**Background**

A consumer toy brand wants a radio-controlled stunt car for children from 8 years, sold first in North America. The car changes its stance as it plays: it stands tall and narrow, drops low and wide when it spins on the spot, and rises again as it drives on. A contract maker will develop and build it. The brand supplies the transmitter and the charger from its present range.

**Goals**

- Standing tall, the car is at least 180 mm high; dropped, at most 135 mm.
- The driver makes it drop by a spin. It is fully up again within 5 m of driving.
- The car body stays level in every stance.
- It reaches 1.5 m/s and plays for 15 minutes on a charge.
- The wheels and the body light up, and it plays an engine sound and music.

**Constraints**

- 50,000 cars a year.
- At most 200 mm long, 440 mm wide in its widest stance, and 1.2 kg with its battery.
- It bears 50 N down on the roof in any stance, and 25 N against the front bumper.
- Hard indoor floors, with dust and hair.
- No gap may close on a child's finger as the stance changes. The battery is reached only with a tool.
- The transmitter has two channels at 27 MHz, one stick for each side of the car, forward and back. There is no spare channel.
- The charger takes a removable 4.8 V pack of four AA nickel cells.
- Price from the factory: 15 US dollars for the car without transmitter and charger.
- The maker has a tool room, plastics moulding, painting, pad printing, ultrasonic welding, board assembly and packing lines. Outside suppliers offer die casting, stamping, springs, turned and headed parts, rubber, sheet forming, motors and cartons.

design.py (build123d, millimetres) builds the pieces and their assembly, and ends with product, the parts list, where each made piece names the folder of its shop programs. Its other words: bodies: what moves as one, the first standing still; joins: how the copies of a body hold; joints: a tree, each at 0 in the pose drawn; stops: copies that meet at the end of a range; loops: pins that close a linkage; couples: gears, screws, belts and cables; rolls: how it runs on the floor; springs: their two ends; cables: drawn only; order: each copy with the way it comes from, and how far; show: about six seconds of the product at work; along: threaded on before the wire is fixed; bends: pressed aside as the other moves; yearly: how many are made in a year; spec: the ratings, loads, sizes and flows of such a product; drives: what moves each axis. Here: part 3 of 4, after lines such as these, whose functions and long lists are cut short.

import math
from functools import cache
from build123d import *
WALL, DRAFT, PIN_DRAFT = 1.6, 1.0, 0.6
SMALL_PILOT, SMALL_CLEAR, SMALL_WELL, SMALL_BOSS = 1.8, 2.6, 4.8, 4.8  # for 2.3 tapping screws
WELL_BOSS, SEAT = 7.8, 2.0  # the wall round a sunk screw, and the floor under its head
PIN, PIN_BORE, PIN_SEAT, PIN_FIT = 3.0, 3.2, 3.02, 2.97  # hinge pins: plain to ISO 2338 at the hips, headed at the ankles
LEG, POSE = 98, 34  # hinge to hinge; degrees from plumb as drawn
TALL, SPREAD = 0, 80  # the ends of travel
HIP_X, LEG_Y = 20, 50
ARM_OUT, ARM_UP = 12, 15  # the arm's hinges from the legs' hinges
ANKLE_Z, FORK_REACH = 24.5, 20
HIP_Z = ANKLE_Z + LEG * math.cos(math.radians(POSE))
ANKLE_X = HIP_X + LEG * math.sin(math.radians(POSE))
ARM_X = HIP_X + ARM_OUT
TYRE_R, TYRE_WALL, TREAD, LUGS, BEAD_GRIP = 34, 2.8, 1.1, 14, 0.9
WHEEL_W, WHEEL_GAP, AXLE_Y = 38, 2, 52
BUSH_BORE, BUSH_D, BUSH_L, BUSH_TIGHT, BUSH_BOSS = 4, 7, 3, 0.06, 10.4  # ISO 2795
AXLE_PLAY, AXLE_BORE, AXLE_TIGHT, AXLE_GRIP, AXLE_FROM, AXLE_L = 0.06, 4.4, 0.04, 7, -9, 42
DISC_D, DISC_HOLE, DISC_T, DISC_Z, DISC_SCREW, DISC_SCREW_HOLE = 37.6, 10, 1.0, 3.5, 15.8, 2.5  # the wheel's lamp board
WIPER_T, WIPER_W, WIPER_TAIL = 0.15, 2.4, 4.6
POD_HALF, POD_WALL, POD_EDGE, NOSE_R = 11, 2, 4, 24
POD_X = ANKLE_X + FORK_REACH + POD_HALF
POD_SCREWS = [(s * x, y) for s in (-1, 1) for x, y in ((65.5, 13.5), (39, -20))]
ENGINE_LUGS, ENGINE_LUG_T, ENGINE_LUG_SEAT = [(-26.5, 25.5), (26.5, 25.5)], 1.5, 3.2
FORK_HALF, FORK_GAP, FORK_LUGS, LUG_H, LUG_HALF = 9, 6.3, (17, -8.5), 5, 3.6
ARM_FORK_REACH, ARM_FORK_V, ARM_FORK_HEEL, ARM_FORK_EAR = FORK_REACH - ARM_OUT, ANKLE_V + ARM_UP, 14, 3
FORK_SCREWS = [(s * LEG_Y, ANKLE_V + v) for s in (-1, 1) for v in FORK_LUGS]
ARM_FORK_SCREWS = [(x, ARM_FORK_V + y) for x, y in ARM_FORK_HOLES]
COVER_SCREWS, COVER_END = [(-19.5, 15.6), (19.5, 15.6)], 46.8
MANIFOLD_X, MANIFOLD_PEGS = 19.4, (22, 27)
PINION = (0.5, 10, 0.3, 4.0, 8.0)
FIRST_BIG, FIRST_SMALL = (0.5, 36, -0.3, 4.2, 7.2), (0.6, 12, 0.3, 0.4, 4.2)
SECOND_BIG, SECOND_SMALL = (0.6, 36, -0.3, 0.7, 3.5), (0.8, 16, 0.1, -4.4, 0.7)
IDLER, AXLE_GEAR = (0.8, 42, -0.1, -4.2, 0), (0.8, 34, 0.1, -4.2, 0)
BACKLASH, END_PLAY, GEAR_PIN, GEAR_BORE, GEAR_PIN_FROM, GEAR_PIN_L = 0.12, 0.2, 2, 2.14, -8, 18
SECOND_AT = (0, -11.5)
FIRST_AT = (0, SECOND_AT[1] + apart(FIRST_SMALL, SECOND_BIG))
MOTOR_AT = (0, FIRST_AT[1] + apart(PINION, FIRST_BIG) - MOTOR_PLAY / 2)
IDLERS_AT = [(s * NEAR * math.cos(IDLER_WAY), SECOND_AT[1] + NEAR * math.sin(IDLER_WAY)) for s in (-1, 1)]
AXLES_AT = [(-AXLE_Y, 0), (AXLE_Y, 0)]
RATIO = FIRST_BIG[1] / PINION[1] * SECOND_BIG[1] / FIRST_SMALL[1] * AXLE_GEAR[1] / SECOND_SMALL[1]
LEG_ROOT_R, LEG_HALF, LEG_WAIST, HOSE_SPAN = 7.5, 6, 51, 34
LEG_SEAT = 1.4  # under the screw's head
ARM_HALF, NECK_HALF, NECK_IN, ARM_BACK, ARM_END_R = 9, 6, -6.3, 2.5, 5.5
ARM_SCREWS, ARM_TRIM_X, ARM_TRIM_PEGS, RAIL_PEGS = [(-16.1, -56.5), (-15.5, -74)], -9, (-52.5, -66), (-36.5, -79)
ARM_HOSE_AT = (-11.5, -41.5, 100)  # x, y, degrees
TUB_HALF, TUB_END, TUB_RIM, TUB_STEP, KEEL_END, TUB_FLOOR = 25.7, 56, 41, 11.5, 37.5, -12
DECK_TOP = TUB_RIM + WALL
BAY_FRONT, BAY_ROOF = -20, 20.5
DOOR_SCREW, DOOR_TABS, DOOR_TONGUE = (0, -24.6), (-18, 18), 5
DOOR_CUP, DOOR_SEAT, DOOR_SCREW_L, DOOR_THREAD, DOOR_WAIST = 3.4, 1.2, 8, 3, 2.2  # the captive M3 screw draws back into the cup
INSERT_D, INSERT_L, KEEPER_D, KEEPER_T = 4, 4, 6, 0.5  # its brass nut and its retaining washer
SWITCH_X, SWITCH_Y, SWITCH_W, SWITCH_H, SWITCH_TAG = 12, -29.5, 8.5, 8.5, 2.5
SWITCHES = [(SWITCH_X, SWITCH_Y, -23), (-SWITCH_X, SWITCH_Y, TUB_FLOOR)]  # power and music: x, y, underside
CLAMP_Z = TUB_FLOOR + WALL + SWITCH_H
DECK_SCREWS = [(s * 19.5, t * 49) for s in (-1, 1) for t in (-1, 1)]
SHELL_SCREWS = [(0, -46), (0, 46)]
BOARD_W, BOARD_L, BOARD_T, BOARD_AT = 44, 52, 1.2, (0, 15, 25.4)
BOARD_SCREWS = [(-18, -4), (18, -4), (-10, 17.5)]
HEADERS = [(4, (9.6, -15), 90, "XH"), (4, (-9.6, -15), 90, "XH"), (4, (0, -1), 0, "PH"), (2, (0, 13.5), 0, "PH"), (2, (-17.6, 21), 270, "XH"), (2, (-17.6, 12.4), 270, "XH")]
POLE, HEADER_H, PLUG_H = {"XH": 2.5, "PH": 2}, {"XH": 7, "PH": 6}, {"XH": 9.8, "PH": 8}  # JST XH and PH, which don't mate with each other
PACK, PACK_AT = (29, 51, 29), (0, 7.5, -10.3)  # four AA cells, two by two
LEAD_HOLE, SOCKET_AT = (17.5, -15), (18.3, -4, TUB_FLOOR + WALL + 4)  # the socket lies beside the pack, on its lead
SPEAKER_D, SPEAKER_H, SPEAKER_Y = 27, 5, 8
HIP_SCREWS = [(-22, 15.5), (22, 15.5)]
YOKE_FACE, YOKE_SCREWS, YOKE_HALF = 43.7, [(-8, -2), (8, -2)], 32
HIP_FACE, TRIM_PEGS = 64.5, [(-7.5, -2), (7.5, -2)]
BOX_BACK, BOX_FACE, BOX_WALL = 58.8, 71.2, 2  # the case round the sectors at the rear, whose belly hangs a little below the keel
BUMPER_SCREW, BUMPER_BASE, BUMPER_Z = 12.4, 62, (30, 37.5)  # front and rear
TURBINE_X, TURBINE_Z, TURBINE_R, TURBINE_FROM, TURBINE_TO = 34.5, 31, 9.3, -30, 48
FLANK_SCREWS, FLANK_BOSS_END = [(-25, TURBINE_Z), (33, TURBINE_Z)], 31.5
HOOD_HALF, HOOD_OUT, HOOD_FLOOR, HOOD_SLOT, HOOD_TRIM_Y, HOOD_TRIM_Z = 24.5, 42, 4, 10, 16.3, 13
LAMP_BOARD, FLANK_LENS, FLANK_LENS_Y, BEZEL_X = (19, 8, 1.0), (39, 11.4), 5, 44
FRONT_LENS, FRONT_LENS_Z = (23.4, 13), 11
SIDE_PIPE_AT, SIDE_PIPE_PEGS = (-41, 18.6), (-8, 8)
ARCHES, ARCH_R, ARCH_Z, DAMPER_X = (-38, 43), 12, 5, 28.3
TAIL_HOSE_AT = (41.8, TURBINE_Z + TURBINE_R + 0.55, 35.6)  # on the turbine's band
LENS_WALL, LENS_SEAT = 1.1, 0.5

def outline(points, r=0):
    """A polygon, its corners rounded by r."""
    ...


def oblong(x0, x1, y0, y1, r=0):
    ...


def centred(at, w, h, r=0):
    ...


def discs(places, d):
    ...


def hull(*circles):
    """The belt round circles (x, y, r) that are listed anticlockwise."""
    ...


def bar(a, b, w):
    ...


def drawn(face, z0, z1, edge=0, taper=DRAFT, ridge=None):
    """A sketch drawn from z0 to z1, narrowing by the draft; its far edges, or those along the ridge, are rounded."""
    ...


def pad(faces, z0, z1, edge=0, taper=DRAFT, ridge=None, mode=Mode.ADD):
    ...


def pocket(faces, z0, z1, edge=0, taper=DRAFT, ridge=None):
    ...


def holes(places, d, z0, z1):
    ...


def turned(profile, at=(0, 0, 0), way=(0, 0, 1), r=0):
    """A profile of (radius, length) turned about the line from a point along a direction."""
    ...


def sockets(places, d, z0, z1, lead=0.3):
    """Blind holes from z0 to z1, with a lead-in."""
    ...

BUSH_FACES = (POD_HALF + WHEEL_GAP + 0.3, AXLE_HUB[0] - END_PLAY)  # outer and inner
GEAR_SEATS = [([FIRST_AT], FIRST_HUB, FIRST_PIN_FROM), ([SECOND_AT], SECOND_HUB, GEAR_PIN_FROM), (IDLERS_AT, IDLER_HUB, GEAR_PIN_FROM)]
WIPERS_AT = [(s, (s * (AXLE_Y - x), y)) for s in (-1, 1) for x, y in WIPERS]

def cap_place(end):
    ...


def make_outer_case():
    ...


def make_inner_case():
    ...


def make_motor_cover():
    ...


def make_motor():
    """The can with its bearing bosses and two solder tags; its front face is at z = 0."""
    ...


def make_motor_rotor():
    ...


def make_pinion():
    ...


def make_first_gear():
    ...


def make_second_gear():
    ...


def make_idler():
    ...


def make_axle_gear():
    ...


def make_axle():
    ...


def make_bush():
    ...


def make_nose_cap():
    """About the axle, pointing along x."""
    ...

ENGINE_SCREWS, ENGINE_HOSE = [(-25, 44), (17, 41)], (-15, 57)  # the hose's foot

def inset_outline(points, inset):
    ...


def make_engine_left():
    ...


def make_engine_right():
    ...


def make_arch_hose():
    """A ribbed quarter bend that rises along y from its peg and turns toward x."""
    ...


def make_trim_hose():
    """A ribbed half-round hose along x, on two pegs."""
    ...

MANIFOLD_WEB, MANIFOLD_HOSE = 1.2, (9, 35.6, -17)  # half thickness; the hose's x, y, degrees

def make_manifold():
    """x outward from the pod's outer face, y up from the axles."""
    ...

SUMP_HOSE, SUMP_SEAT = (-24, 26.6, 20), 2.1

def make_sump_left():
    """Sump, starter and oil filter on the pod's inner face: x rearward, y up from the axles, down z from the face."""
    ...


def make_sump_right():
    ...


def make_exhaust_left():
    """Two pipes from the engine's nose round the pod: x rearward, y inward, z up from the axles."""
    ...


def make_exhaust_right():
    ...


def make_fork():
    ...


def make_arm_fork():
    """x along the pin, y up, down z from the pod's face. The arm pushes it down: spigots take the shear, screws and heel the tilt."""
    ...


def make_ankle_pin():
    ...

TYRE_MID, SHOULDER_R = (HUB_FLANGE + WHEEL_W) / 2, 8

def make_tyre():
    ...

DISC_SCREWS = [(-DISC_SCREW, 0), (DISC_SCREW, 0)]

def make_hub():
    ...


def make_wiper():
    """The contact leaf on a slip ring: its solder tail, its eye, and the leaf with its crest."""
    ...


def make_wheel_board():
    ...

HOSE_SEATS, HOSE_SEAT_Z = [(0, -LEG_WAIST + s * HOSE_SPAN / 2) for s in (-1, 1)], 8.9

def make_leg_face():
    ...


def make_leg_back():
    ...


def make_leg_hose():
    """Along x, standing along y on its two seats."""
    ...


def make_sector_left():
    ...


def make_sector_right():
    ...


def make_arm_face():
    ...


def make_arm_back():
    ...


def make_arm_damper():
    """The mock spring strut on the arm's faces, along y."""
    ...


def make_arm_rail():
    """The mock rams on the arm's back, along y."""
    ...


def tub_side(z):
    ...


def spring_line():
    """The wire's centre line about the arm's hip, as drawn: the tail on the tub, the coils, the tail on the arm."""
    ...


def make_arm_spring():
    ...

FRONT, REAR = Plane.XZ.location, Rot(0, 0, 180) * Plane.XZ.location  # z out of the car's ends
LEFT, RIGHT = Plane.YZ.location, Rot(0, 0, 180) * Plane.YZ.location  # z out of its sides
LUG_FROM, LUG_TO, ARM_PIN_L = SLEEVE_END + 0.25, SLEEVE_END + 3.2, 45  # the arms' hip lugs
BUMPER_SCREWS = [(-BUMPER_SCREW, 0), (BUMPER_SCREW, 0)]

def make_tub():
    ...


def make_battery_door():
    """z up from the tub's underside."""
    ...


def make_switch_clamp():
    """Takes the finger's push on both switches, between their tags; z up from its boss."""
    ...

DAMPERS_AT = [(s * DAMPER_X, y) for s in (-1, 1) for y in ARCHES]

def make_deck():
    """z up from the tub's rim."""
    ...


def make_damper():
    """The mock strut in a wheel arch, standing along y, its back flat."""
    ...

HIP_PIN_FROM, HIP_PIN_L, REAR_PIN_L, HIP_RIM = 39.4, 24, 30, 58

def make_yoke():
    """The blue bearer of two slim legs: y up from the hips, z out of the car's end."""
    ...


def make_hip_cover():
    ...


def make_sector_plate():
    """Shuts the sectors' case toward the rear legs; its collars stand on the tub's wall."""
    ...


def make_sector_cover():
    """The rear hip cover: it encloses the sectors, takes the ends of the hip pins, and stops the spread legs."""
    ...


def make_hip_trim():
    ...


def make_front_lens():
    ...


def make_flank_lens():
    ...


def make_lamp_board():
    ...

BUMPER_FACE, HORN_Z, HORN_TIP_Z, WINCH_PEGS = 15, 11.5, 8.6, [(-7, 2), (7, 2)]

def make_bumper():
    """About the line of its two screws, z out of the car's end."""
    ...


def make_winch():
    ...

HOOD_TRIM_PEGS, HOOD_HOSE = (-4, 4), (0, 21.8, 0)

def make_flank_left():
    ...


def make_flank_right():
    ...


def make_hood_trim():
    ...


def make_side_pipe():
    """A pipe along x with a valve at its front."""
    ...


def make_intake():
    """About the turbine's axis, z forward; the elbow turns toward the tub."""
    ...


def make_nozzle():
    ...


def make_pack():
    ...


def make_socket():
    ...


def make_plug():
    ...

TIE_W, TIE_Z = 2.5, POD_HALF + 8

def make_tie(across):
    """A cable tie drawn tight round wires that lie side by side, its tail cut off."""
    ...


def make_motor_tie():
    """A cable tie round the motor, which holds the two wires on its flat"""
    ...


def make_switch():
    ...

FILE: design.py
def make_speaker():
    r = SPEAKER_D / 2
    with BuildPart() as part:
        add(turned([(0, 0.2), (7, 0.2), (7, 1.8), (r - 1.4, 2.4), (r - 1.4, SPEAKER_H - 2), (r, SPEAKER_H - 2), (r, SPEAKER_H), (r - 1.2, SPEAKER_H), (5, SPEAKER_H - 1.4), (0, SPEAKER_H - 0.8)]))
        pad([centred((s * 2, r - 3), 1.6, 2.6) for s in (-1, 1)], 1.2, 2.6, taper=0)
    return part.part


def make_header(poles):
    """JST XH shrouded header with its two key slots."""
    length = (poles + 1) * POLE["XH"] - 0.1
    with BuildPart() as part:
        pad(oblong(-length / 2, length / 2, -3.4, 2.35), 0, HEADER_H["XH"], taper=0)
        pocket([oblong(0.8 - length / 2, length / 2 - 0.8, -2.6, 1.55)] + [centred((s * (length / 2 - 2), 2), 1.4, 2) for s in (-1, 1)], HEADER_H["XH"], 2, taper=0)
    return part.part


def make_housing(poles):
    """JST XH crimp housing, as it sits in its header."""
    length, top = (poles + 1) * POLE["XH"] - 1.68, PLUG_H["XH"]
    with BuildPart() as part:
        pad([oblong(-length / 2, length / 2, -2.61, 1.56)] + [centred((s * (length / 2 - 1.21), 1.7), 1.2, 1.2) for s in (-1, 1)], 2, top, taper=0)
        pad(oblong(-length / 2 - 0.7, length / 2 + 0.7, -2.6, 1.5), top - 1, top - 0.2, taper=0)
    return part.part


def make_small_header(poles):
    """JST PH shrouded header with its key window."""
    length, top = (poles + 1) * POLE["PH"] - 0.1, HEADER_H["PH"]
    with BuildPart() as part:
        pad(oblong(-length / 2, length / 2, -2.8, 1.7), 0, top, taper=0)
        pocket([oblong(0.5 - length / 2, length / 2 - 0.5, -2.3, 1.2), centred((0, 1.5), length - 4.9, 1)], top, 1.7, taper=0)
    return part.part


def make_small_housing(poles):
    """JST PH crimp housing, as it sits in its header."""
    length, top = (poles + 1) * POLE["PH"] - 0.2, PLUG_H["PH"]
    with BuildPart() as part:
        pad([oblong(0.5 - length / 2, length / 2 - 0.5, -2.31, 1.21), centred((0, 1.3), length - 5, 0.8)], 1.7, top, taper=0)
        pad(oblong(-length / 2, length / 2, -2.8, 1.7), top - 1, top - 0.2, taper=0)
    return part.part


def make_receiver():
    with BuildPart() as part:
        pad(centred((0, 0), BOARD_W, BOARD_L), 0, BOARD_T, taper=0)
        holes(BOARD_SCREWS, 2.7, 0, BOARD_T)
    return part.part


# ---- Car shell: z up from its sill
# y, half width, shoulder height, wing's x and height, bonnet crease's x and height, centre height
BODY_ROWS = [(-71, 27.6, 5.5, 23.5, 7.4, 17.5, 7.8, 8.2), (-60, 28.9, 9.8, 24.8, 12.8, 17, 13.8, 14.4), (-49, 29.9, 14.6, 26, 19, 15, 18.8, 19.6), (-38, 30.4, 18.2, 26.6, 22.2, 13.5, 22.4, 23.4),
             (-20, 30, 18.8, 26.6, 23.2, 13, 24, 25), (0, 29.5, 19.4, 26.4, 24.2, 13, 25, 26), (21, 30, 21, 26.4, 26, 13, 26.5, 27), (43, 30.6, 22.6, 26.6, 27.8, 13, 27.6, 28), (69, 29.2, 21, 25.4, 25.6, 13, 25.4, 25.8)]
# y, the roof edge's x and height, centre height
CABIN_ROWS = [(-45, 25.4, 16.6, 21), (-32, 24, 23.2, 26.6), (-21.5, 21.2, 28.8, 31.2), (-11, 18.4, 33.2, 34.8), (2, 17.8, 35, 36.4), (18, 17.4, 34.6, 35.8), (40, 16, 31.4, 32.4), (62, 15, 24.4, 25.2)]
CABIN_FOOT, TUMBLEHOME = 15.5, 0.6
SHELL_PLAN = [(1.5, -68), (17, -65), (25.5, -60), (33, -44), (33, 55), (24, 63.5), (0, 66)]
CABIN_PLAN = [(28.4, -44), (28.4, 56), (23, 61)]
WINDSCREEN = [(0, -38.2), (12, -36.6), (22.4, -31), (19.4, -21), (16.6, -11.6), (0, -13)]
SIDE_WINDOW = [(24.3, -20.5), (23.6, 8), (19.4, 3), (19.8, -9), (23, -20.5)]
SIDE_INTAKE, DOOR_SEAM = [(-20, 3), (27, 3), (27, 13), (12, 11), (4, 6.5)], [(-24, 17.5), (-22.6, 13.5), (-17, 9.8), (9, 11.4), (13, 18.5)]
BONNET_SEAM, WING_SEAM, BOOT_SEAM = [(12.8, -40.5), (17, -62), (0, -65.4)], [(14, -46.6), (24.6, -45.2)], [(23, 31.5), (22.4, 52), (0, 55)]
GRILLE_SLOTS, SCREEN_WIPERS = (2.2, 4.2, 6.2), [((-12, -34.4), (0.6, -36.6)), ((-0.6, -34.2), (12.4, -35))]
HEADLIGHT = [(18, -60), (24.4, -58), (26, -48)]
MIRROR_AT, GLAZING_FOOT, GLAZING_END = (22.2, -25, 24.6), 20.4, 13


def both_sides(points):
    return points + [(-x, y) for x, y in points[::-1] if x]

@cache
def shell_body(inset):
    """The lower body, lofted through even sections on its creases and cut to the plan."""
    down, rows, sections = inset * 1.08, [], []
    for y, half, shoulder, wing, wing_z, crease, crease_z, top in BODY_ROWS:
        side = [(half - inset + 0.1, -2), (half - inset - 0.7, shoulder - down / 2), (wing - inset / 2, wing_z - down), (crease, crease_z - down), (0, top - down)]
        rows.append([Vector(x, y, z) for x, z in side])
    creases = [Edge.make_spline(list(line), parameters=[row[0] for row in BODY_ROWS]) for line in zip(*rows)]
    for k in range(15):
        sill, shoulder, wing, crease, top = [Vector(line.geom_adaptor().Value(BODY_ROWS[0][0] + k * 10)) for line in creases]
        bulge = (shoulder + wing) / 2 + (wing - shoulder).cross(Vector(0, -0.1, 0))
        edges = [Edge.make_line(sill, shoulder), Edge.make_three_point_arc(shoulder, bulge, wing), Edge.make_line(wing, crease), Edge.make_line(crease, top)]
        sections.append(Wire(edges + [edge.mirror(Plane.YZ) for edge in edges] + [Edge.make_line(sill, Vector(-sill.X, sill.Y, sill.Z))]))
    with BuildPart() as body:
        add(Solid.make_loft(sections))
        pad(inset_outline(both_sides(SHELL_PLAN), inset) if inset else outline(both_sides(SHELL_PLAN)), 0, 40, taper=4, mode=Mode.INTERSECT)
    return body.solid()


@cache
def cabin(inset):
    sections = []
    for y, x, z, top in CABIN_ROWS:
        foot = CABIN_FOOT - 2 - inset
        edge, base = Vector(x - inset * 0.5, y, z - inset * 1.08), Vector(x + (z - foot) * TUMBLEHOME * min((z - CABIN_FOOT) / 12, 1) - inset * 1.2, y, foot)
        other = lambda p: Vector(-p.X, p.Y, p.Z)
        sections.append(Wire([Edge.make_line(base, edge), Edge.make_three_point_arc(edge, (0, y, top - inset * 1.08), other(edge)), Edge.make_line(other(edge), other(base)), Edge.make_line(other(base), base)]))
    with BuildPart() as body:
        add(Solid.make_loft(sections))
        pad(inset_outline(both_sides(CABIN_PLAN), inset) if inset else outline(both_sides(CABIN_PLAN)), CABIN_FOOT - inset, 40, mode=Mode.INTERSECT)
    return body.solid()


def window_outlines(inset=0):
    panes = [both_sides(WINDSCREEN), SIDE_WINDOW, [(-x, y) for x, y in SIDE_WINDOW]]
    return [inset_outline(points, inset) if inset else outline(points) for points in panes]


def skin_cut(faces, skin, depth):
    """What lies under the sketches, down to that depth below the skin."""
    with BuildPart() as cut:
        pad(faces, 40, 8, taper=0)
        add(skin.moved(Pos(0, 0, -depth)), mode=Mode.SUBTRACT)
    return cut.part


def seam(*points):
    """The outline of a groove along a line."""
    ways = [(Vector(b) - Vector(a)).normalized() for a, b in zip(points, points[1:])]
    mitres = [(a + b) / (1 + a.dot(b)) for a, b in zip(ways[:1] + ways, ways + ways[-1:])]
    side = lambda half: [(x + half * mitre.Y, y - half * mitre.X) for (x, y), mitre in zip(points, mitres)]
    return outline(side(0.4) + side(-0.4)[::-1])


def shell_ports():
    """The air intakes in the nose and the flanks and the lamps in the tail, each with the way that it opens."""
    ports = []
    for side, place in ((1, LEFT), (-1, RIGHT)):
        ports.append((drawn(outline([(side * 17.6, 2.4), (side * 25.2, 2.4), (side * 23.8, 8.4), (side * 16.4, 8.4)]), 56.5, 100, taper=0).moved(FRONT), (0, -1, 0)))
        ports.append((drawn(outline([(side * 10, 17), (side * 25, 17), (side * 24, 20.5), (side * 12, 20.5)]), 59, 100, taper=0).moved(REAR), (0, 1, 0)))
        marks = [outline([(side * y, z) for y, z in SIDE_INTAKE]), seam(*[(side * y, z) for y, z in DOOR_SEAM])]
        for mark, depth in zip(marks, (0.4, 0.3)):
            with BuildPart() as recess:
                add(drawn(mark, 27, 60, taper=0).moved(place))
                add(shell_body(0).moved(Pos(-side * depth, 0, 0)), mode=Mode.SUBTRACT)
            ports.append((recess.solid(), (side, 0, 0)))
    with BuildPart() as grille:
        add([drawn(oblong(s * 0.4, s * (16 - z / 5), z, z + 1.3), 60, 100, taper=0).moved(FRONT) for s in (-1, 1) for z in GRILLE_SLOTS])
        pocket(inset_outline(both_sides(SHELL_PLAN), 0.7), 0, 40, taper=4)
    return ports + [(slot, (0, -1, 0)) for slot in grille.solids()]


def shell_notches():
    arches = [hull((y, -6, ARCH_R + 0.3), (y, ARCH_Z, ARCH_R)) for y in ARCHES]
    bumper = drawn(oblong(-17.4, 17.4, TUB_END, 70), 0, BUMPER_Z[1] + 9.2 - DECK_TOP)
    return [drawn(arch, s * 34, s * 22, taper=0).moved(LEFT) for s in (-1, 1) for arch in arches] + [bumper]


def make_shell():
    flip = lambda points: [(-x, y) for x, y in points]
    with BuildPart() as mirror_ear:
        add(drawn(outline([(-1.9, -1.6), (1.9, -2.2), (1.9, 2.2), (-0.6, 2)], 1.2), 0, 9.2, edge=0.6, taper=3).moved(Pos(*MIRROR_AT) * LEFT))
    with BuildPart() as part:
        skin = shell_body(0).fuse(cabin(0))
        add(skin)
        seams = [seam(*both_sides(BONNET_SEAM)), seam(*WING_SEAM), seam(*flip(WING_SEAM))]
        add(skin_cut([outline(HEADLIGHT), outline(flip(HEADLIGHT))], shell_body(0), 0.5), mode=Mode.SUBTRACT)
        add(skin_cut(seams, shell_body(0), 0.3), mode=Mode.SUBTRACT)
        add(skin_cut([outline([(-10 + k, y), (10 - k, y), (9.4 - k, y + 5), (k - 9.4, y + 5)]) for k, y in enumerate((20, 27, 34, 41))] + [seam((0, -8), (0, 16))], skin, 0.5), mode=Mode.SUBTRACT)
        add(skin_cut(seam(*both_sides(BOOT_SEAM)), skin, 0.3), mode=Mode.SUBTRACT)
        scoop = [(19.4, 13), (23.4, 14), (23.4, 30), (18.6, 30)]
        add(skin_cut([outline(scoop), outline(flip(scoop))], skin, 0.6), mode=Mode.SUBTRACT)
        add([mirror_ear.solid(), mirror_ear.solid().mirror(Plane.YZ)])
        with BuildPart(mode=Mode.SUBTRACT):  # the room, less its two posts
            add([shell_body(WALL), cabin(WALL)])
            pocket(discs(SHELL_SCREWS, SMALL_BOSS + 1.4), 40, 0)
        pad(discs(SHELL_SCREWS, SMALL_BOSS - 0.2), 0, -WALL, taper=0)
        sockets(SHELL_SCREWS, SMALL_PILOT, -WALL, 8)
        pocket(window_outlines(), 40, CABIN_FOOT + 4, taper=0)
        add(shell_notches() + [port for port, _ in shell_ports()], mode=Mode.SUBTRACT)
    return part.part


def make_glazing():
    """A smoked insert under the roof, whose three panes rise into the windows."""
    with BuildPart() as panes:
        pad(window_outlines(0.15), GLAZING_FOOT, 40, taper=0)
        add(cabin(0.3), mode=Mode.INTERSECT)
    with BuildPart() as wipers:
        pad([bar(a, b, 1.1) for a, b in SCREEN_WIPERS], GLAZING_FOOT, 40, taper=0)
        add(cabin(0.3).moved(Pos(0, 0, 0.7)), mode=Mode.INTERSECT)
    with BuildPart() as part:
        add(cabin(WALL + 0.06))
        pad(oblong(-25.6, 25.6, -40.2, GLAZING_END, 2), GLAZING_FOOT, 40, mode=Mode.INTERSECT)
        add([panes.part, wipers.part])
        add(cabin(WALL + 1.3), mode=Mode.SUBTRACT)
    return part.part


# ---- Standard fasteners
def make_screw(d, length):
    """A pan-head tapping screw with a cross recess."""
    head, high = 0.95 * d, 0.83 * d
    with BuildPart() as part:
        add(turned([(0, -length), (0.1 * d, -length), (d / 2, 0.8 * d - length), (d / 2, 0), (head, 0), (head, 0.58 * high), (0.64 * d, high), (0, high)]))
        pocket([centred((0, 0), d, 0.2 * d), centred((0, 0), 0.2 * d, d)], high, high / 2, taper=0)
    return part.part


def make_captive_screw():
    """M3 with a pan head, threaded only at its end."""
    waist = DOOR_THREAD - DOOR_SCREW_L
    with BuildPart() as part:
        add(turned([(0, -DOOR_SCREW_L), (1.1, -DOOR_SCREW_L), (1.5, 0.4 - DOOR_SCREW_L), (1.5, waist), (DOOR_WAIST / 2, waist), (DOOR_WAIST / 2, 0), (2.8, 0), (2.8, 1.4), (1.9, 2.4), (0, 2.4)]))
        pocket([centred((0, 0), 3, 0.6), centred((0, 0), 0.6, 3)], 2.4, 1, taper=0)
    return part.part


def make_ring(d, hole, height):
    with BuildPart() as part:
        pad(discs([(0, 0)], d), 0, height, taper=0)
        holes([(0, 0)], hole, 0, height)
    return part.part


def make_dowel(d, length):
    with BuildPart() as part:
        add(turned([(0, 0), (0.4 * d, 0), (d / 2, 0.1 * d), (d / 2, length - 0.1 * d), (0.4 * d, length), (0, length)]))
    return part.part


# ---- Where things sit. Side 1 is the car's left (+x), end -1 its front
SIDES, ENDS, OVER = (1, -1), (-1, 1), Rot(0, 180, 0)
CHASSIS = Pos(0, 0, HIP_Z)
TURN = {1: Rot(0, 0, 0), -1: Rot(0, 0, 180)}
END = {-1: CHASSIS * FRONT, 1: CHASSIS * REAR}
FLANK = {1: CHASSIS * LEFT, -1: CHASSIS * RIGHT}
DECK, SHELL, BOARD = CHASSIS * Pos(0, 0, TUB_RIM), CHASSIS * Pos(0, 0, DECK_TOP), CHASSIS * Pos(*BOARD_AT)
DOOR = CHASSIS * Pos(*DOOR_SCREW, TUB_FLOOR) * OVER
CLAMP, CONNECTOR = CHASSIS * Pos(0, SWITCH_Y, CLAMP_Z), CHASSIS * Pos(*SOCKET_AT) * FRONT
BUMPER = {e: END[e] * Pos(0, z, BUMPER_BASE) for e, z in zip(ENDS, BUMPER_Z)}
POD = {s: TURN[s] * Pos(POD_X, 0, TYRE_R) * LEFT for s in SIDES}
ENGINE = {s: Pos(s * POD_X, 0, TYRE_R) * LEFT for s in SIDES}
ARM_HIP = {s: TURN[s] * CHASSIS * Pos(ARM_X, 0, ARM_UP) * FRONT for s in SIDES}
ARM = {s: ARM_HIP[s] * Rot(0, 0, POSE) for s in SIDES}
CORNERS = [(s, e) for s in SIDES for e in ENDS]
LEGS = {(s, e): END[e] * Pos(-s * e * HIP_X, 0, LEG_Y) * Rot(0, 0, -s * e * POSE) for s, e in CORNERS}
WHEEL = {(s, e): POD[s] * Pos(s * e * AXLE_Y, 0, POD_HALF + WHEEL_GAP) for s, e in CORNERS}
ARM_FACES = (Pos(0, 0, ARM_HALF), Pos(0, 0, -ARM_HALF) * OVER)
MANIFOLD = {(s, e): POD[s] * Plane((e * MANIFOLD_X, 0, POD_HALF), (0, 0, 1), (-1, 0, 0)).location for s, e in CORNERS}
LAMPS = [END[-1] * Pos(0, FRONT_LENS_Z, HIP_FACE - LENS_SEAT)] + [FLANK[s] * Pos(s * FLANK_LENS_Y, TURBINE_Z, BEZEL_X - LENS_SEAT) for s in SIDES]
HEADER = [BOARD * Pos(*at, BOARD_T) * Rot(0, 0, turn) for _, at, turn, _ in HEADERS]
WIPER = {(s, k): POD[s] * Pos(*at, POD_HALF) * Rot(0, 0, 90 - 90 * e) for s in SIDES for k, (e, at) in enumerate(WIPERS_AT)}


def meshed(angle, driver, at, driven, to):
    """The angle at which a gear's teeth lie in the gaps of its driver."""
    way = math.degrees(math.atan2(to[1] - at[1], to[0] - at[0]))
    return way + 180 + 180 / driven[1] + (way - angle) * driver[1] / driven[1]


FIRST_TURN = meshed(0, PINION, MOTOR_AT, FIRST_BIG, FIRST_AT)
SECOND_TURN = meshed(FIRST_TURN, FIRST_SMALL, FIRST_AT, SECOND_BIG, SECOND_AT)
IDLER_TURN = [meshed(SECOND_TURN, SECOND_SMALL, SECOND_AT, IDLER, at) for at in IDLERS_AT]
AXLE_TURN = [meshed(turn, IDLER, at, AXLE_GEAR, to) for turn, at, to in zip(IDLER_TURN, IDLERS_AT, AXLES_AT)]


def hose_place(at, z, face=1):
    return Pos(at[0], at[1], face * z) * Rot(0, 0, at[2]) * Rot(90 - 90 * face, 0, 0)


def each(piece, places):
    return [place * piece for place in places]


def heads(frames, places, z, way=1):
    """Screws at those places of each frame, their heads on z and looking that way."""
    return [frame * Pos(x, y, z) * Rot(90 - 90 * way, 0, 0) for frame in frames for x, y in places]


if __name__ == "__main__":
    long_screw, screw, small_screw, short_screw = make_screw(2.6, 10), make_screw(2.6, 8), make_screw(2.3, 8), make_screw(2.3, 6)
    arch_hose, trim_hose = make_arch_hose(), make_trim_hose()
    pods, ends, legs, arms, wheels = POD.values(), END.values(), LEGS.values(), ARM.values(), WHEEL.values()
    assembly = Compound(children=[
        CHASSIS * make_tub(),  # Chassis tub-1
        DECK * make_deck(),  # Chassis deck-1
        SHELL * make_shell(),  # Car shell-1
        SHELL * make_glazing(),  # Glazing-1
        CHASSIS * Pos(0, 0, TUB_FLOOR) * make_battery_door(),  # Battery door-1
        DOOR * Pos(0, 0, -WALL) * make_ring(INSERT_D, 3, -INSERT_L),  # Door insert-1
        DOOR * Pos(0, 0, DOOR_CUP - DOOR_SEAT) * make_ring(KEEPER_D, DOOR_WAIST + 0.1, -KEEPER_T),  # Door washer-1
        DOOR * Pos(0, 0, DOOR_CUP) * make_captive_screw(),  # Door screw-1
        CHASSIS * Pos(*PACK_AT) * make_pack(),  # Battery pack-1
        CONNECTOR * make_socket(),  # Battery socket-1
        CONNECTOR * make_plug(),  # Battery plug-1
        CHASSIS * Pos(*LEAD_HOLE, BAY_ROOF + WALL) * Rot(0, 0, 180) * make_tie(3),  # Lead tie-1
        *each(make_motor_tie(), [pod * Pos(*MOTOR_AT, TIE_Z) for pod in pods]),  # Harness tie
        *each(make_switch(), [CHASSIS * Pos(x, y, z + WALL) for x, y, z in SWITCHES]),  # Switch
        CLAMP * make_switch_clamp(),  # Switch clamp-1
        BOARD * make_receiver(),  # Receiver board-1
        *each(make_header(4), HEADER[:2]),  # Side header
        *each(make_housing(4), HEADER[:2]),  # Side plug
        HEADER[2] * make_small_header(4),  # Front header-1
        HEADER[2] * make_small_housing(4),  # Front plug-1
        HEADER[3] * make_small_header(2),  # Speaker header-1
        HEADER[3] * make_small_housing(2),  # Speaker plug-1
        *each(make_header(2), HEADER[4:]),  # Lamp header
        *each(make_housing(2), HEADER[4:]),  # Lamp plug
        DECK * Pos(0, SPEAKER_Y, WALL) * make_speaker(),  # Speaker-1
        *each(make_damper(), [SHELL * Pos(x, y) * (LEFT if x > 0 else RIGHT) for x, y in DAMPERS_AT]),  # Mock damper
        *each(make_yoke(), ends),  # Hip yoke
        END[-1] * make_hip_cover(),  # Hip cover-1
        END[1] * make_sector_plate(),  # Sector plate-1
        END[1] * make_sector_cover(),  # Sector cover-1
        *each(make_hip_trim(), [END[-1] * Pos(0, 0, HIP_FACE), END[1] * Pos(0, 0, BOX_FACE)]),  # Hip trim
        *each(make_bumper(), BUMPER.values()),  # Bumper
        BUMPER[-1] * Pos(0, 0, BUMPER_FACE) * make_winch(),  # Mock winch-1
        *each(make_lamp_board(), LAMPS),  # Lamp board
        LAMPS[0] * make_front_lens(),  # Front lens-1
        *each(make_flank_lens(), LAMPS[1:]),  # Flank lens
        FLANK[1] * make_flank_left(),  # Left flank-1
        FLANK[-1] * make_flank_right(),  # Right flank-1
        *each(make_intake(), [END[-1] * Pos(s * TURBINE_X, TURBINE_Z, -TURBINE_FROM) * TURN[s] for s in SIDES]),  # Turbine intake
        *each(make_nozzle(), [END[1] * Pos(-s * TURBINE_X, TURBINE_Z, TURBINE_TO) for s in SIDES]),  # Turbine nozzle
        *each(make_hood_trim(), [FLANK[s] * Pos(e * HOOD_TRIM_Y, HOOD_TRIM_Z, HOOD_OUT) * TURN[-e] for s, e in CORNERS]),  # Flank trim
        *each(make_side_pipe(), [FLANK[s] * Pos(s * SIDE_PIPE_AT[0], SIDE_PIPE_AT[1], tub_side(SIDE_PIPE_AT[1] + 4.2)) * TURN[s] for s in SIDES]),  # Side pipe
        *each(make_leg_face(), legs),  # Leg face
        *each(make_leg_back(), [leg * OVER for leg in legs]),  # Leg back
        *each(make_leg_hose(), [leg * turn * Plane((0, -LEG_WAIST, HOSE_SEAT_Z), (0, 1, 0), (1, 0, 0)).location for leg in legs for turn in (TURN[1], OVER)]),  # Leg hose
        LEGS[1, 1] * Pos(0, 0, LEG_HALF) * make_sector_left(),  # Left sector-1
        LEGS[-1, 1] * Pos(0, 0, LEG_HALF) * make_sector_right(),  # Right sector-1
        *each(make_dowel(PIN, HIP_PIN_L), [END[-1] * Pos(s * HIP_X, 0, HIP_PIN_FROM) for s in SIDES]),  # Hip pin
        *each(make_dowel(PIN, REAR_PIN_L), [END[1] * Pos(-s * HIP_X, 0, HIP_PIN_FROM) for s in SIDES]),  # Sector pin
        *each(make_arm_face(), arms),  # Arm face
        *each(make_arm_back(), arms),  # Arm back
        *each(make_arm_damper(), [arm * Pos(ARM_TRIM_X, 0) * face for arm in arms for face in ARM_FACES]),  # Arm strut
        *each(make_arm_rail(), [arm * Pos(ARM_BACK, 0) * Rot(0, 90, 0) for arm in arms]),  # Arm rail
        *each(trim_hose, [arm * hose_place(ARM_HOSE_AT, ARM_HALF, face) for arm in arms for face in (1, -1)]),  # Arm hose
        *each(make_arm_spring(), ARM_HIP.values()),  # Arm spring
        *each(make_dowel(PIN, ARM_PIN_L), [hip * Pos(0, 0, -ARM_PIN_L / 2) for hip in ARM_HIP.values()]),  # Arm pin
        *each(make_fork(), [Pos(s * ANKLE_X, e * LEG_Y, ANKLE_Z) * TURN[s] * FRONT for s, e in CORNERS]),  # Leg fork
        *each(make_arm_fork(), [pod * Pos(0, ARM_FORK_V, -POD_HALF) for pod in pods]),  # Arm fork
        *each(make_ankle_pin(), [Pos(s * ANKLE_X, e * (LEG_Y + FORK_HALF + 0.6), ANKLE_Z) * TURN[-e] * FRONT for s, e in CORNERS] + [Pos(s * (ANKLE_X + ARM_OUT), FORK_HALF, ANKLE_Z + ARM_UP) * REAR for s in SIDES]),  # Ankle pin
        *each(make_outer_case(), pods),  # Outer case
        *each(make_inner_case(), pods),  # Inner case
        *each(make_motor_cover(), pods),  # Motor cover
        *each(make_motor(), [pod * Pos(*MOTOR_AT, POD_HALF) for pod in pods]),  # Motor can
        *each(make_motor_rotor(), [pod * Pos(*MOTOR_AT, POD_HALF) for pod in pods]),  # Motor rotor
        *each(make_pinion(), [pod * Pos(*MOTOR_AT) for pod in pods]),  # Pinion
        *each(make_first_gear(), [pod * Pos(*FIRST_AT) * Rot(0, 0, FIRST_TURN) for pod in pods]),  # First gear
        *each(make_second_gear(), [pod * Pos(*SECOND_AT) * Rot(0, 0, SECOND_TURN) for pod in pods]),  # Second gear
        *each(make_idler(), [POD[s] * Pos(*IDLERS_AT[s * e > 0]) * Rot(0, 0, IDLER_TURN[s * e > 0]) for s, e in CORNERS]),  # Idler
        *each(make_axle_gear(), [POD[s] * Pos(*AXLES_AT[s * e > 0]) * Rot(0, 0, AXLE_TURN[s * e > 0]) for s, e in CORNERS]),  # Axle gear
        *each(make_dowel(GEAR_PIN, GEAR_PIN_L), [pod * Pos(*at, start) for pod in pods for places, _, start in GEAR_SEATS for at in places]),  # Gear pin
        *each(make_axle(), [POD[s] * Pos(s * e * AXLE_Y, 0, AXLE_FROM) for s, e in CORNERS]),  # Axle
        *each(make_bush(), [pod * Pos(*at, face - BUSH_L) for pod in pods for face in BUSH_FACES for at in AXLES_AT]),  # Axle bush
        *each(make_hub(), wheels),  # Hub
        *each(make_tyre(), [wheel * Pos(0, 0, TYRE_MID) for wheel in wheels]),  # Tyre
        *each(make_wheel_board(), [wheel * Pos(0, 0, DISC_Z) for wheel in wheels]),  # Wheel board
        *each(make_wiper(), WIPER.values()),  # Wiper
        *each(make_nose_cap(), [POD[s] * cap_place(e) for s, e in CORNERS]),  # Nose cap
        *each(make_engine_left(), ENGINE.values()),  # Engine left half
        *each(make_engine_right(), ENGINE.values()),  # Engine right half
        *each(arch_hose, [engine * Pos(*ENGINE_HOSE) for engine in ENGINE.values()] + [CHASSIS * Pos(s * TAIL_HOSE_AT[2], *TAIL_HOSE_AT[:2]) * Rot(0, 0, 90 - s * 40) * FRONT for s in SIDES]),  # Arch hose
        *each(make_manifold(), MANIFOLD.values()),  # Manifold
        POD[1] * Pos(0, 0, -POD_HALF) * make_sump_left(),  # Left sump-1
        POD[-1] * Pos(0, 0, -POD_HALF) * make_sump_right(),  # Right sump-1
        POD[1] * Rot(-90, 0, 0) * make_exhaust_left(),  # Left exhaust-1
        POD[-1] * Rot(-90, 0, 0) * make_exhaust_right(),  # Right exhaust-1
        *each(trim_hose, [MANIFOLD[s, e] * hose_place(MANIFOLD_HOSE, MANIFOLD_WEB, -e) for s, e in CORNERS]
              + [POD[s] * hose_place((s * SUMP_HOSE[0], SUMP_HOSE[1], s * SUMP_HOSE[2]), POD_HALF + SUMP_SEAT, -1) for s in SIDES] + [FLANK[s] * hose_place(HOOD_HOSE, HOOD_OUT) for s in SIDES]),  # Trim hose
        *each(long_screw, heads(pods, POD_SCREWS, -SEAT, -1)),  # Case screw
        *each(long_screw, heads(pods, ENGINE_LUGS, ENGINE_LUG_SEAT)),  # Engine lug screw
        *each(screw, heads(ENGINE.values(), ENGINE_SCREWS, -SEAT, -1)),  # Engine screw
        *each(screw, heads(pods, COVER_SCREWS, POD_HALF + SEAT)),  # Motor cover screw
        *each(small_screw, heads(pods, FORK_SCREWS, -POD_HALF - 2.6, -1)),  # Fork screw
        *each(small_screw, heads(pods, ARM_FORK_SCREWS, -POD_HALF - ARM_FORK_EAR, -1)),  # Arm fork screw
        *each(short_screw, heads(WIPER.values(), [(0, 0)], WIPER_T)),  # Wiper screw
        *each(short_screw, heads(wheels, DISC_SCREWS, DISC_Z, -1)),  # Wheel board screw
        *each(short_screw, heads(legs, [(0, -LEG_WAIST)], -LEG_SEAT, -1)),  # Leg screw
        *each(small_screw, heads(arms, ARM_SCREWS, -SEAT, -1)),  # Arm screw
        *each(small_screw, heads(ends, YOKE_SCREWS, YOKE_FACE)),  # Yoke screw
        *each(small_screw, heads([END[-1]], HIP_SCREWS, HIP_FACE) + heads([END[1]], HIP_SCREWS, BOX_FACE)),  # Hip cover screw
        *each(screw, heads(BUMPER.values(), BUMPER_SCREWS, SEAT)),  # Bumper screw
        *each(screw, [place for s in SIDES for place in heads([FLANK[s]], [(s * y, z) for y, z in FLANK_SCREWS], FLANK_BOSS_END + SEAT)]),  # Flank screw
        *each(short_screw, heads([BOARD], BOARD_SCREWS, BOARD_T)),  # Board screw
        *each(screw, heads([DECK], DECK_SCREWS, WALL)),  # Deck screw
        *each(small_screw, heads([DECK], SHELL_SCREWS, -SEAT, -1)),  # Shell screw
        *each(small_screw, heads([CLAMP], [(0, 0)], SEAT)),  # Clamp screw
    ])


# ---- Product
BLACK, BLUE, SILVER, YELLOW, WHITE = "#17171a plastic", "#2848dc plastic", "#c9ccd2 paint", "#f5a818 plastic", "#f2f2f5 plastic"
MADE = {  # name: folder, material, finish
    "Chassis tub": ("tub", "ABS", BLACK), "Chassis deck": ("deck", "ABS", BLACK), "Battery door": ("battery_door", "ABS", BLACK), "Switch clamp": ("switch_clamp", "ABS", BLACK),
    "Car shell": ("shell", "ABS", WHITE), "Glazing": ("glazing", "PS", "#2c2c30 plastic"),
    "Mock damper": ("damper", "ABS", SILVER), "Hip yoke": ("yoke", "ABS", BLUE), "Hip cover": ("hip_cover", "ABS", BLACK), "Hip trim": ("hip_trim", "ABS", SILVER),
    "Bumper": ("bumper", "ABS", BLACK), "Mock winch": ("winch", "ABS", BLUE), "Front lens": ("front_lens", "PS", "clear"), "Flank lens": ("flank_lens", "PS", "clear"),
    "Left flank": ("flank_left", "ABS", BLACK), "Right flank": ("flank_right", "ABS", BLACK), "Turbine intake": ("intake", "ABS", SILVER), "Turbine nozzle": ("nozzle", "ABS", SILVER),
    "Flank trim": ("hood_trim", "ABS", SILVER), "Side pipe": ("side_pipe", "ABS", SILVER),
    "Leg face": ("leg_face", "ABS", BLACK), "Leg back": ("leg_back", "ABS", BLACK), "Leg hose": ("leg_hose", "ABS", BLUE),
    "Left sector": ("sector_left", "acetal (POM)", WHITE), "Right sector": ("sector_right", "PA6", BLACK), "Sector plate": ("sector_plate", "ABS", BLACK), "Sector cover": ("sector_cover", "ABS", BLACK),
    "Arm face": ("arm_face", "ABS", BLACK), "Arm back": ("arm_back", "ABS", BLACK), "Arm strut": ("arm_damper", "ABS", SILVER), "Arm rail": ("arm_rail", "ABS", SILVER),
    "Arm hose": ("trim_hose", "ABS", BLUE), "Arm spring": ("arm_spring", "spring steel", "blackened steel"),
    "Leg fork": ("fork", "ABS", BLUE), "Arm fork": ("arm_fork", "ABS", BLUE), "Ankle pin": ("ankle_pin", "cold-heading steel C10C", "nickel"),
    "Outer case": ("outer_case", "ABS", BLACK), "Inner case": ("inner_case", "ABS", BLACK), "Motor cover": ("motor_cover", "ABS", BLACK),
    "Pinion": ("pinion", "PA6", WHITE), "First gear": ("first_gear", "acetal (POM)", WHITE), "Second gear": ("second_gear", "PA6", WHITE),
    "Idler": ("idler", "acetal (POM)", WHITE), "Axle gear": ("axle_gear", "PA6", WHITE), "Axle": ("axle", "cold-heading steel C10C", "nickel"),
    "Hub": ("hub", "ABS", BLUE), "Tyre": ("tyre", "TPU", "clear"), "Wiper": ("wiper", "phosphor bronze", "phosphor bronze"),
    "Nose cap": ("nose_cap", "ABS", SILVER), "Engine left half": ("engine_left", "ABS", SILVER), "Engine right half": ("engine_right", "ABS", SILVER),
    "Arch hose": ("arch_hose", "ABS", YELLOW), "Trim hose": ("trim_hose", "ABS", YELLOW), "Manifold": ("manifold", "ABS", SILVER),
    "Left sump": ("sump_left", "ABS", SILVER), "Right sump": ("sump_right", "ABS", SILVER), "Left exhaust": ("exhaust_left", "ABS", SILVER), "Right exhaust": ("exhaust_right", "ABS", SILVER),
    "Receiver board": ("receiver", "FR4", "green plastic"), "Lamp board": ("lamp_board", "FR4", "white plastic"), "Wheel board": ("wheel_board", "FR4", "blue plastic")}
MOTOR = "brushed can motor FC-280 4.8 V 3 W, 14000 rpm idle, stall 9.6 mN m at 3 A, short flatted and knurled shaft, with suppression capacitors and a PTC against stalling"
STANDARD = {"TAPPING 2.6x10": ("Case screw", "Engine lug screw"), "TAPPING 2.6x8": ("Engine screw", "Motor cover screw", "Bumper screw", "Flank screw", "Deck screw"),
            "TAPPING 2.3x8": ("Fork screw", "Arm fork screw", "Arm screw", "Yoke screw", "Hip cover screw", "Shell screw", "Clamp screw"), "TAPPING 2.3x6": ("Wiper screw", "Wheel board screw", "Leg screw", "Board screw"),
            f"ISO2338 3x{HIP_PIN_L}": ("Hip pin",), f"ISO2338 3x{REAR_PIN_L}": ("Sector pin",), f"ISO2338 3x{ARM_PIN_L}": ("Arm pin",), f"ISO2338 2x{GEAR_PIN_L}": ("Gear pin",)}
PIECES = {name: {"folder": folder, "material": material, "finish": finish} for name, (folder, material, finish) in MADE.items()}
PIECES |= {name: {"bought": size, "finish": "nickel"} for size, names in STANDARD.items() for name in names}

PIECES |= {
    "Motor can": {"bought": MOTOR, "material": "steel", "finish": "zinc steel", "grams": 37},
    "Motor rotor": {"bought": MOTOR, "material": "steel", "finish": "steel", "grams": 0.9},
    "Battery pack": {"bought": "NiCd battery pack 4.8 V 700 mAh in a shrink sleeve, with two leads and a PTC strap (4.2 A hold) between two cells", "material": "PVC", "finish": "green plastic", "grams": 96},
    "Battery socket": {"bought": "2-pole keyed cable socket 6 A", "material": "PA6", "finish": "red plastic", "grams": 0.6},
    "Battery plug": {"bought": "2-pole keyed cable plug 6 A", "material": "PA6", "finish": "red plastic", "grams": 0.4},
    "Switch": {"bought": "latching push switch 8.5 x 8.5, 30 V 0.3 A, with button", "material": "PA6", "finish": "black plastic", "grams": 1.2},
    "Axle bush": {"bought": "sintered bronze bush 4 x 7 x 3, oil-filled, ISO 2795", "material": "sintered bronze", "finish": "phosphor bronze", "grams": 0.5},
    "Door screw": {"bought": "captive pan head screw M3 x 8, waisted to 2.2", "material": "steel", "finish": "nickel", "grams": 0.6,
                   "threads": [{"male": True, "d": 3, "pitch": 0.5, "from": (0, 0, DOOR_THREAD - DOOR_SCREW_L), "to": (0, 0, -DOOR_SCREW_L)}]},
    "Door washer": {"bought": "nylon retaining washer for M3, 2.3 x 6 x 0.5", "material": "PA6", "finish": WHITE, "grams": 0.02, "flexible": True},
    "Door insert": {"bought": f"INSERT M3x{INSERT_L}", "finish": "brass"},
    "Speaker": {"bought": "speaker 27 mm 8 ohm 0.5 W", "material": "steel", "finish": "black plastic", "grams": 6}}
for place, poles in (("Side", 4), ("Lamp", 2)):
    PIECES[f"{place} header"] = {"bought": f"JST XH header B{poles}B-XH-A, 3 A", "material": "PA6", "finish": WHITE, "grams": 0.12 * poles}
    PIECES[f"{place} plug"] = {"bought": f"JST XH plug XHP-{poles} with crimp contacts, 3 A", "material": "PA6", "finish": WHITE, "grams": 0.12 * poles}
for place, poles in (("Front", 4), ("Speaker", 2)):  # a smaller series, so that these can't change places with a pod's or a lamp's plug
    PIECES[f"{place} header"] = {"bought": f"JST PH header B{poles}B-PH-K, 2 A", "material": "PA6", "finish": "red plastic", "grams": 0.07 * poles}
    PIECES[f"{place} plug"] = {"bought": f"JST PH plug PHR-{poles} with crimp contacts, 2 A", "material": "PA6", "finish": "red plastic", "grams": 0.07 * poles}
PIECES |= {f"{name} tie": {"bought": "cable tie 2.5 x 100", "material": "PA6", "finish": WHITE, "grams": 0.1} for name in ("Lead", "Harness")}
PIECES["Wiper"]["flexible"] = True

HAND, PLACE = {1: "left", -1: "right"}, {-1: "front", 1: "rear"}
CORNER = {(s, e): f"{HAND[s]} {PLACE[e]}" for s, e in CORNERS}
UP, DOWN = (0, 0, 1), (0, 0, -1)


def nth(k, *names, per=1):
    """The k-th copy of each piece, or its k-th set of several."""
    return [f"{name}-{n}" for name in names for n in range((k - 1) * per + 1, k * per + 1)]


def spot(frame, *at):
    return tuple((frame * Pos(*at)).position)


def handed(side, name):
    return f"{HAND[side].title()} {name}-1"


# Bodies and joints. Both pods move out over the floor as the body sinks; the left one is taken as standing still
BODIES, JOINS, JOINTS, LOOPS, COUPLES, STOPS, SPRINGS, BENDS, DRIVES = {}, [], [], [], [], [], [], [], []
TRAVEL, COVERS = (TALL - POSE, SPREAD - POSE), nth(1, "Hip cover", "Sector cover")
RATED_TORQUE, STALL_TORQUE, EFFICIENCY = 0.0025, 0.0079, 0.73  # N m at the motor, stalled at the 2.5 A that pack and wires pass; four meshes


def hinge(name, on, moves, at, axis, **more):
    JOINTS.append({"name": name, "type": "hinge", "on": on, "moves": moves, "at": at, "axis": axis, **more})


def mesh(follows, drive, driven, driver, between):
    COUPLES.append({"follows": follows, "drive": drive, "ratio": -driver[1] / driven[1], "between": between})


for i, s in enumerate(SIDES, 1):
    hand, swing, out, two = HAND[s], (0, -s, 0), (s, 0, 0), (2 * i - 1, 2 * i)
    pod, arm, front, rear = f"{hand} pod", f"{hand} arm", f"{hand} front", f"{hand} rear"
    BODIES[pod] = (nth(i, "Outer case", "Inner case", "Motor cover", "Motor can", "Engine left half", "Engine right half", "Arch hose", "Arm fork", "Harness tie") + nth(4 + i, "Ankle pin", "Trim hose")
                   + nth(i, "Leg fork", "Ankle pin", "Nose cap", "Manifold", "Trim hose", "Engine lug screw", "Engine screw", "Motor cover screw", "Arm fork screw", per=2)
                   + nth(i, "Gear pin", "Axle bush", "Wiper", "Wiper screw", "Case screw", "Fork screw", per=4) + [handed(s, "sump"), handed(s, "exhaust")])
    BODIES[arm] = nth(i, "Arm face", "Arm back", "Arm rail") + nth(i, "Arm strut", "Arm hose", "Arm screw", per=2)
    BODIES |= {f"{hand} rotor": nth(i, "Motor rotor", "Pinion"), f"{hand} first gear": nth(i, "First gear"), f"{hand} second gear": nth(i, "Second gear")}
    for k, e in zip(two, ENDS):
        BODIES[f"{CORNER[s, e]} leg"] = nth(k, "Leg face", "Leg back", "Leg screw") + nth(k, "Leg hose", per=2) + ([handed(s, "sector")] if e > 0 else [])
        BODIES[f"{CORNER[s, e]} idler"] = nth(k, "Idler")
        BODIES[f"{CORNER[s, e]} wheel"] = nth(k, "Axle", "Axle gear", "Hub", "Tyre", "Wheel board") + nth(k, "Wheel board screw", per=2)

    hip, ankle = (s * HIP_X, -LEG_Y, HIP_Z), (s * ANKLE_X, -LEG_Y, ANKLE_Z)
    if s > 0:
        hinge("left ankle", pod, f"{front} leg", ankle, swing, range=TRAVEL, holds_by="load")  # a spin throws the pods out, the springs draw them in; at rest the tyres' grip keeps the pose
        hinge("left hip", f"{front} leg", "chassis", hip, (0, s, 0))
    else:
        hinge("right hip", "chassis", f"{front} leg", hip, swing)
        hinge("right ankle", f"{front} leg", pod, ankle, (0, s, 0))
    hinge(f"{rear} hip", "chassis", f"{rear} leg", (s * HIP_X, LEG_Y, HIP_Z), swing)
    hinge(f"{arm} hip", "chassis", arm, spot(ARM[s], 0, 0, 0), swing)
    LOOPS += [{"between": [f"{rear} leg", pod], "at": (s * ANKLE_X, LEG_Y, ANKLE_Z), "axis": swing}, {"between": [arm, pod], "at": spot(ARM[s], 0, -LEG, 0), "axis": swing}]
    tub_tail, _, arm_tail = spring_line()
    SPRINGS.append({"copy": f"Arm spring-{i}", "from": ["chassis", spot(ARM_HIP[s], *(tub_tail @ 0))], "to": [arm, spot(ARM_HIP[s], *(arm_tail @ 1))]})

    for name, at in (("rotor", MOTOR_AT), ("first gear", FIRST_AT), ("second gear", SECOND_AT)):
        hinge(f"{hand} {name}", pod, f"{hand} {name}", spot(POD[s], *at), (1, 0, 0))
    for k, e in zip(two, ENDS):
        hinge(f"{CORNER[s, e]} idler", pod, f"{CORNER[s, e]} idler", spot(POD[s], *IDLERS_AT[s * e > 0]), (1, 0, 0))
        hinge(f"{CORNER[s, e]} wheel", pod, f"{CORNER[s, e]} wheel", spot(WHEEL[s, e], 0, 0, TYRE_MID), (1, 0, 0))
    mesh(f"{rear} idler", f"{rear} wheel", IDLER, AXLE_GEAR, nth(two[1], "Idler", "Axle gear"))
    mesh(f"{hand} second gear", f"{rear} idler", SECOND_SMALL, IDLER, nth(i, "Second gear") + nth(two[1], "Idler"))
    mesh(f"{front} idler", f"{hand} second gear", IDLER, SECOND_SMALL, nth(two[0], "Idler") + nth(i, "Second gear"))
    mesh(f"{front} wheel", f"{front} idler", AXLE_GEAR, IDLER, nth(two[0], "Axle gear", "Idler"))
    mesh(f"{hand} first gear", f"{hand} second gear", FIRST_SMALL, SECOND_BIG, nth(i, "First gear", "Second gear"))
    mesh(f"{hand} rotor", f"{hand} first gear", PINION, FIRST_BIG, nth(i, "Pinion", "First gear"))
    DRIVES.append({"joint": f"{rear} wheel", "by": nth(i, "Motor can", "Motor rotor"), "rated": round(RATED_TORQUE * RATIO * EFFICIENCY, 2), "peak": round(STALL_TORQUE * RATIO * EFFICIENCY, 2), "speed": 3000})
    BENDS += [[wiper, f"Wheel board-{two[s * e > 0]}"] for wiper, (e, _) in zip(nth(i, "Wiper", per=4), WIPERS_AT)]

    flank, sump = handed(s, "flank"), handed(s, "sump")
    pressed = [nth(i, "Pinion", "Motor rotor"), [f"Ankle pin-{4 + i}", f"Arm fork-{i}"]]
    pressed += [nth(k, *pair) for k in two for pair in (("Axle gear", "Axle"), ("Hub", "Axle"), ("Tyre", "Hub"), ("Ankle pin", "Leg fork"))]
    pressed += [[bush, case] for k, case in zip(two, nth(i, "Outer case", "Inner case")) for bush in nth(k, "Axle bush", per=2)]
    glued = [[piece, f"Outer case-{i}"] for piece in nth(i, "Manifold", per=2)] + [nth(k, "Trim hose", "Manifold") for k in two]
    glued += [[sump, f"Inner case-{i}"], [f"Trim hose-{4 + i}", sump], nth(i, "Arch hose", "Engine left half"), nth(i, "Arm rail", "Arm face"), [f"Side pipe-{i}", "Chassis tub-1"]]
    glued += [[piece, flank] for piece in nth(i, "Flank lens", "Turbine intake", "Turbine nozzle") + nth(i, "Flank trim", per=2) + [f"Arch hose-{2 + i}", f"Trim hose-{6 + i}"]]
    glued += [[piece, half] for k, half in zip(two, nth(i, "Arm face", "Arm back")) for piece in nth(k, "Arm strut", "Arm hose")]
    glued += [[hose, half] for k in two for hose, half in zip(nth(k, "Leg hose", per=2), nth(k, "Leg face", "Leg back"))]
    glued += [[f"Hip trim-{i}", COVERS[i - 1]]] + [[damper, "Chassis deck-1"] for damper in nth(i, "Mock damper", per=2)]
    JOINS += [[*pair, "press"] for pair in pressed] + [[*pair, "glue"] for pair in glued] + [[*nth(i, "Harness tie", "Motor can"), "tie"]]

JOINS += [[*nth(1, *pair), "glue"] for pair in (("Glazing", "Car shell"), ("Speaker", "Chassis deck"), ("Mock winch", "Bumper"), ("Front lens", "Hip cover"))] + [["Battery socket-1", "Battery door-1", "rests"], ["Door insert-1", "Chassis tub-1", "press"], ["Door washer-1", "Battery door-1", "press"]]
SOCKETS, PLUGS = ([f"{place} {part}-{k}" for place, k in (("Side", 1), ("Side", 2), ("Front", 1), ("Speaker", 1), ("Lamp", 1), ("Lamp", 2))] for part in ("header", "plug"))
JOINS += [[socket, "Receiver board-1", "solder"] for socket in SOCKETS] + [[*pair, "press"] for pair in [*zip(PLUGS, SOCKETS), nth(1, "Battery plug", "Battery socket")]]  # plugs hold by their sprung contacts and ribs, and pull out by hand
COUPLES.append({"follows": "right rear hip", "drive": "left rear hip", "ratio": 1, "between": [handed(-1, "sector"), handed(1, "sector")]})
STOPS += [{"joint": "left ankle", "at": at, "between": ["Arm face-1", "Chassis tub-1"]} for at in TRAVEL] + [{"joint": "left ankle", "at": TRAVEL[1], "between": [handed(1, "sector"), "Sector cover-1"]}]
BODIES["chassis"] = (
    nth(1, "Chassis tub", "Chassis deck", "Car shell", "Glazing", "Battery door", "Door screw", "Door washer", "Door insert", "Switch clamp", "Clamp screw", "Lead tie", "Battery pack", "Battery socket", "Battery plug", "Receiver board", "Speaker", "Mock winch", "Front lens", "Left flank", "Right flank")
    + COVERS + ["Sector plate-1"] + nth(1, "Switch", "Hip yoke", "Hip pin", "Sector pin", "Hip trim", "Bumper", "Flank lens", "Turbine intake", "Turbine nozzle", "Side pipe", "Arm spring", "Arm pin", "Shell screw", per=2)
    + nth(1, "Mock damper", "Flank trim", "Yoke screw", "Hip cover screw", "Bumper screw", "Flank screw", "Deck screw", per=4)
    + nth(1, "Lamp board", "Board screw", per=3) + SOCKETS + PLUGS + nth(2, "Arch hose", per=2) + nth(4, "Trim hose", per=2))


# ---- Order of assembly
# Gears, pins and springs are greased, and the slip rings get contact grease. Each pod is built and tried with its own lead, which is soldered
# on before the motor cover and the inner case go on, and is then laid in the groove and in the open arm. The side is hung on the chassis whole,
# and its plug passes through the tub's wall, as the flank lamp's does. The steps list the solid pieces only
def put(copies, way=None, travel=40):
    return {"put": copies} | ({"from": tuple(way), "travel": travel} if way else {})


def fit(name, steps, way, travel=60):
    """A group that is built aside and then put on."""
    return [{"group": name, "steps": steps}, put([f"@{name}"], way, travel)]


def heading(frame, *way):
    return tuple(Vector(spot(frame, *way)) - frame.position)


def leg_steps(k, s, e):
    """A leg, pinned in its fork from the car's end."""
    face, back, hoses = (0, e, 0), (0, -e, 0), nth(k, "Leg hose", per=2)
    steps = [put(nth(k, "Leg face")), put(nth(k, "Leg back"), back), put(nth(k, "Leg screw"), back), put(hoses[:1], face), put(hoses[1:], back)]
    return fit(f"{CORNER[s, e]} leg", steps, heading(LEGS[s, e], 0, 1, 0)) + [put(nth(k, "Ankle pin"), face)]


def arm_steps(i, s):
    """An arm, closed round the pod's lead and pinned in its fork before the legs are in the way."""
    face, back = (0, -s, 0), (0, s, 0)
    steps = [put(nth(i, "Arm face")), put(nth(i, "Arm back"), back), put(nth(i, "Arm screw", per=2), back), put(nth(2 * i - 1, "Arm strut", "Arm hose"), face),
             put(nth(2 * i, "Arm strut", "Arm hose"), back), put(nth(i, "Arm rail"), heading(ARM[s], 1, 0, 0)), put(nth(i, "Arm spring"), back)]
    return fit(f"{HAND[s]} arm", steps, (-s, 0, 0)) + [put([f"Ankle pin-{4 + i}"], (0, 1, 0), 90)]


def flank_steps(i, s):
    out = (s, 0, 0)
    steps = [put([handed(s, "flank")]), put([f"Lamp board-{1 + i}"], out), put(nth(i, "Flank lens"), out), put(nth(i, "Flank trim", per=2) + [f"Trim hose-{6 + i}"], out),
             put(nth(i, "Turbine intake"), (0, -1, 0)), put(nth(i, "Turbine nozzle"), (0, 1, 0)), put([f"Arch hose-{2 + i}"], UP)]
    return [put(nth(i, "Side pipe"), out)] + fit(f"{HAND[s]} flank", steps, out) + [put(nth(i, "Flank screw", per=2), out), put(nth(i, "Lamp plug"), UP)]


def end_steps(j, e):
    """The springs hold both sides on their tall stops, which times the sectors."""
    out = (0, e, 0)
    sectors = [put([piece], out) for piece in ("Sector plate-1", handed(1, "sector"), handed(-1, "sector"))]
    steps = (sectors if e > 0 else []) + fit(f"{PLACE[e]} hip cover", [put([COVERS[j - 1]]), put(nth(j, "Hip trim"), out)], out)
    return steps + [put(nth(j, "Hip cover screw", per=2), out), put(nth(j, "Bumper"), out), put(nth(j, "Bumper screw", per=2), out)]


def pod_steps(i, s):
    hand, out, inward, two = HAND[s], (s, 0, 0), (-s, 0, 0), (2 * i - 1, 2 * i)
    steps = [put(nth(i, "Outer case")), put(nth(two[0], "Axle bush", per=2) + nth(i, "Wiper", per=4), out), put(nth(i, "Wiper screw", per=4), out)]
    steps += [put(nth(i, "Motor can", "Motor rotor"), out), put(nth(i, "Pinion"), inward), put(nth(i, "Harness tie"), out)]
    steps += [put(nth(i, "Motor cover"), out), put(nth(i, "Motor cover screw", per=2), out), put(nth(i, "Gear pin", per=4), inward),
              put(nth(i, "First gear"), inward), put(nth(i, "Second gear"), inward), put(nth(i, "Idler", per=2), inward)]
    for k, e in zip(two, ENDS):
        steps += fit(f"{CORNER[s, e]} axle", [put(nth(k, "Axle")), put(nth(k, "Axle gear"), inward)], inward)
    steps += [put(nth(i, "Nose cap", per=2), inward)] + fit(f"{hand} inner case", [put(nth(i, "Inner case")), put(nth(two[1], "Axle bush", per=2), out)], inward)
    steps += [put(nth(i, "Case screw", per=4), inward), put([handed(s, "exhaust")], UP)]
    engine = [put(nth(i, "Engine left half")), put(nth(i, "Engine right half"), (-1, 0, 0)), put(nth(i, "Engine screw", per=2), (-1, 0, 0)), put(nth(i, "Arch hose"), UP)]
    steps += fit(f"{hand} engine", engine, UP) + [put(nth(i, "Engine lug screw", per=2), out), put([handed(s, "sump")], inward), put([f"Trim hose-{4 + i}"], inward)]
    for k, e in zip(two, ENDS):
        wheel = [put(nth(k, "Hub")), put(nth(k, "Wheel board"), inward), put(nth(k, "Wheel board screw", per=2), inward), put(nth(k, "Tyre"), out, 50)]
        steps += fit(f"{CORNER[s, e]} manifold", [put(nth(k, "Manifold")), put(nth(k, "Trim hose"), (0, s * e, 0))], out) + fit(f"{CORNER[s, e]} wheel", wheel, out)
    return steps
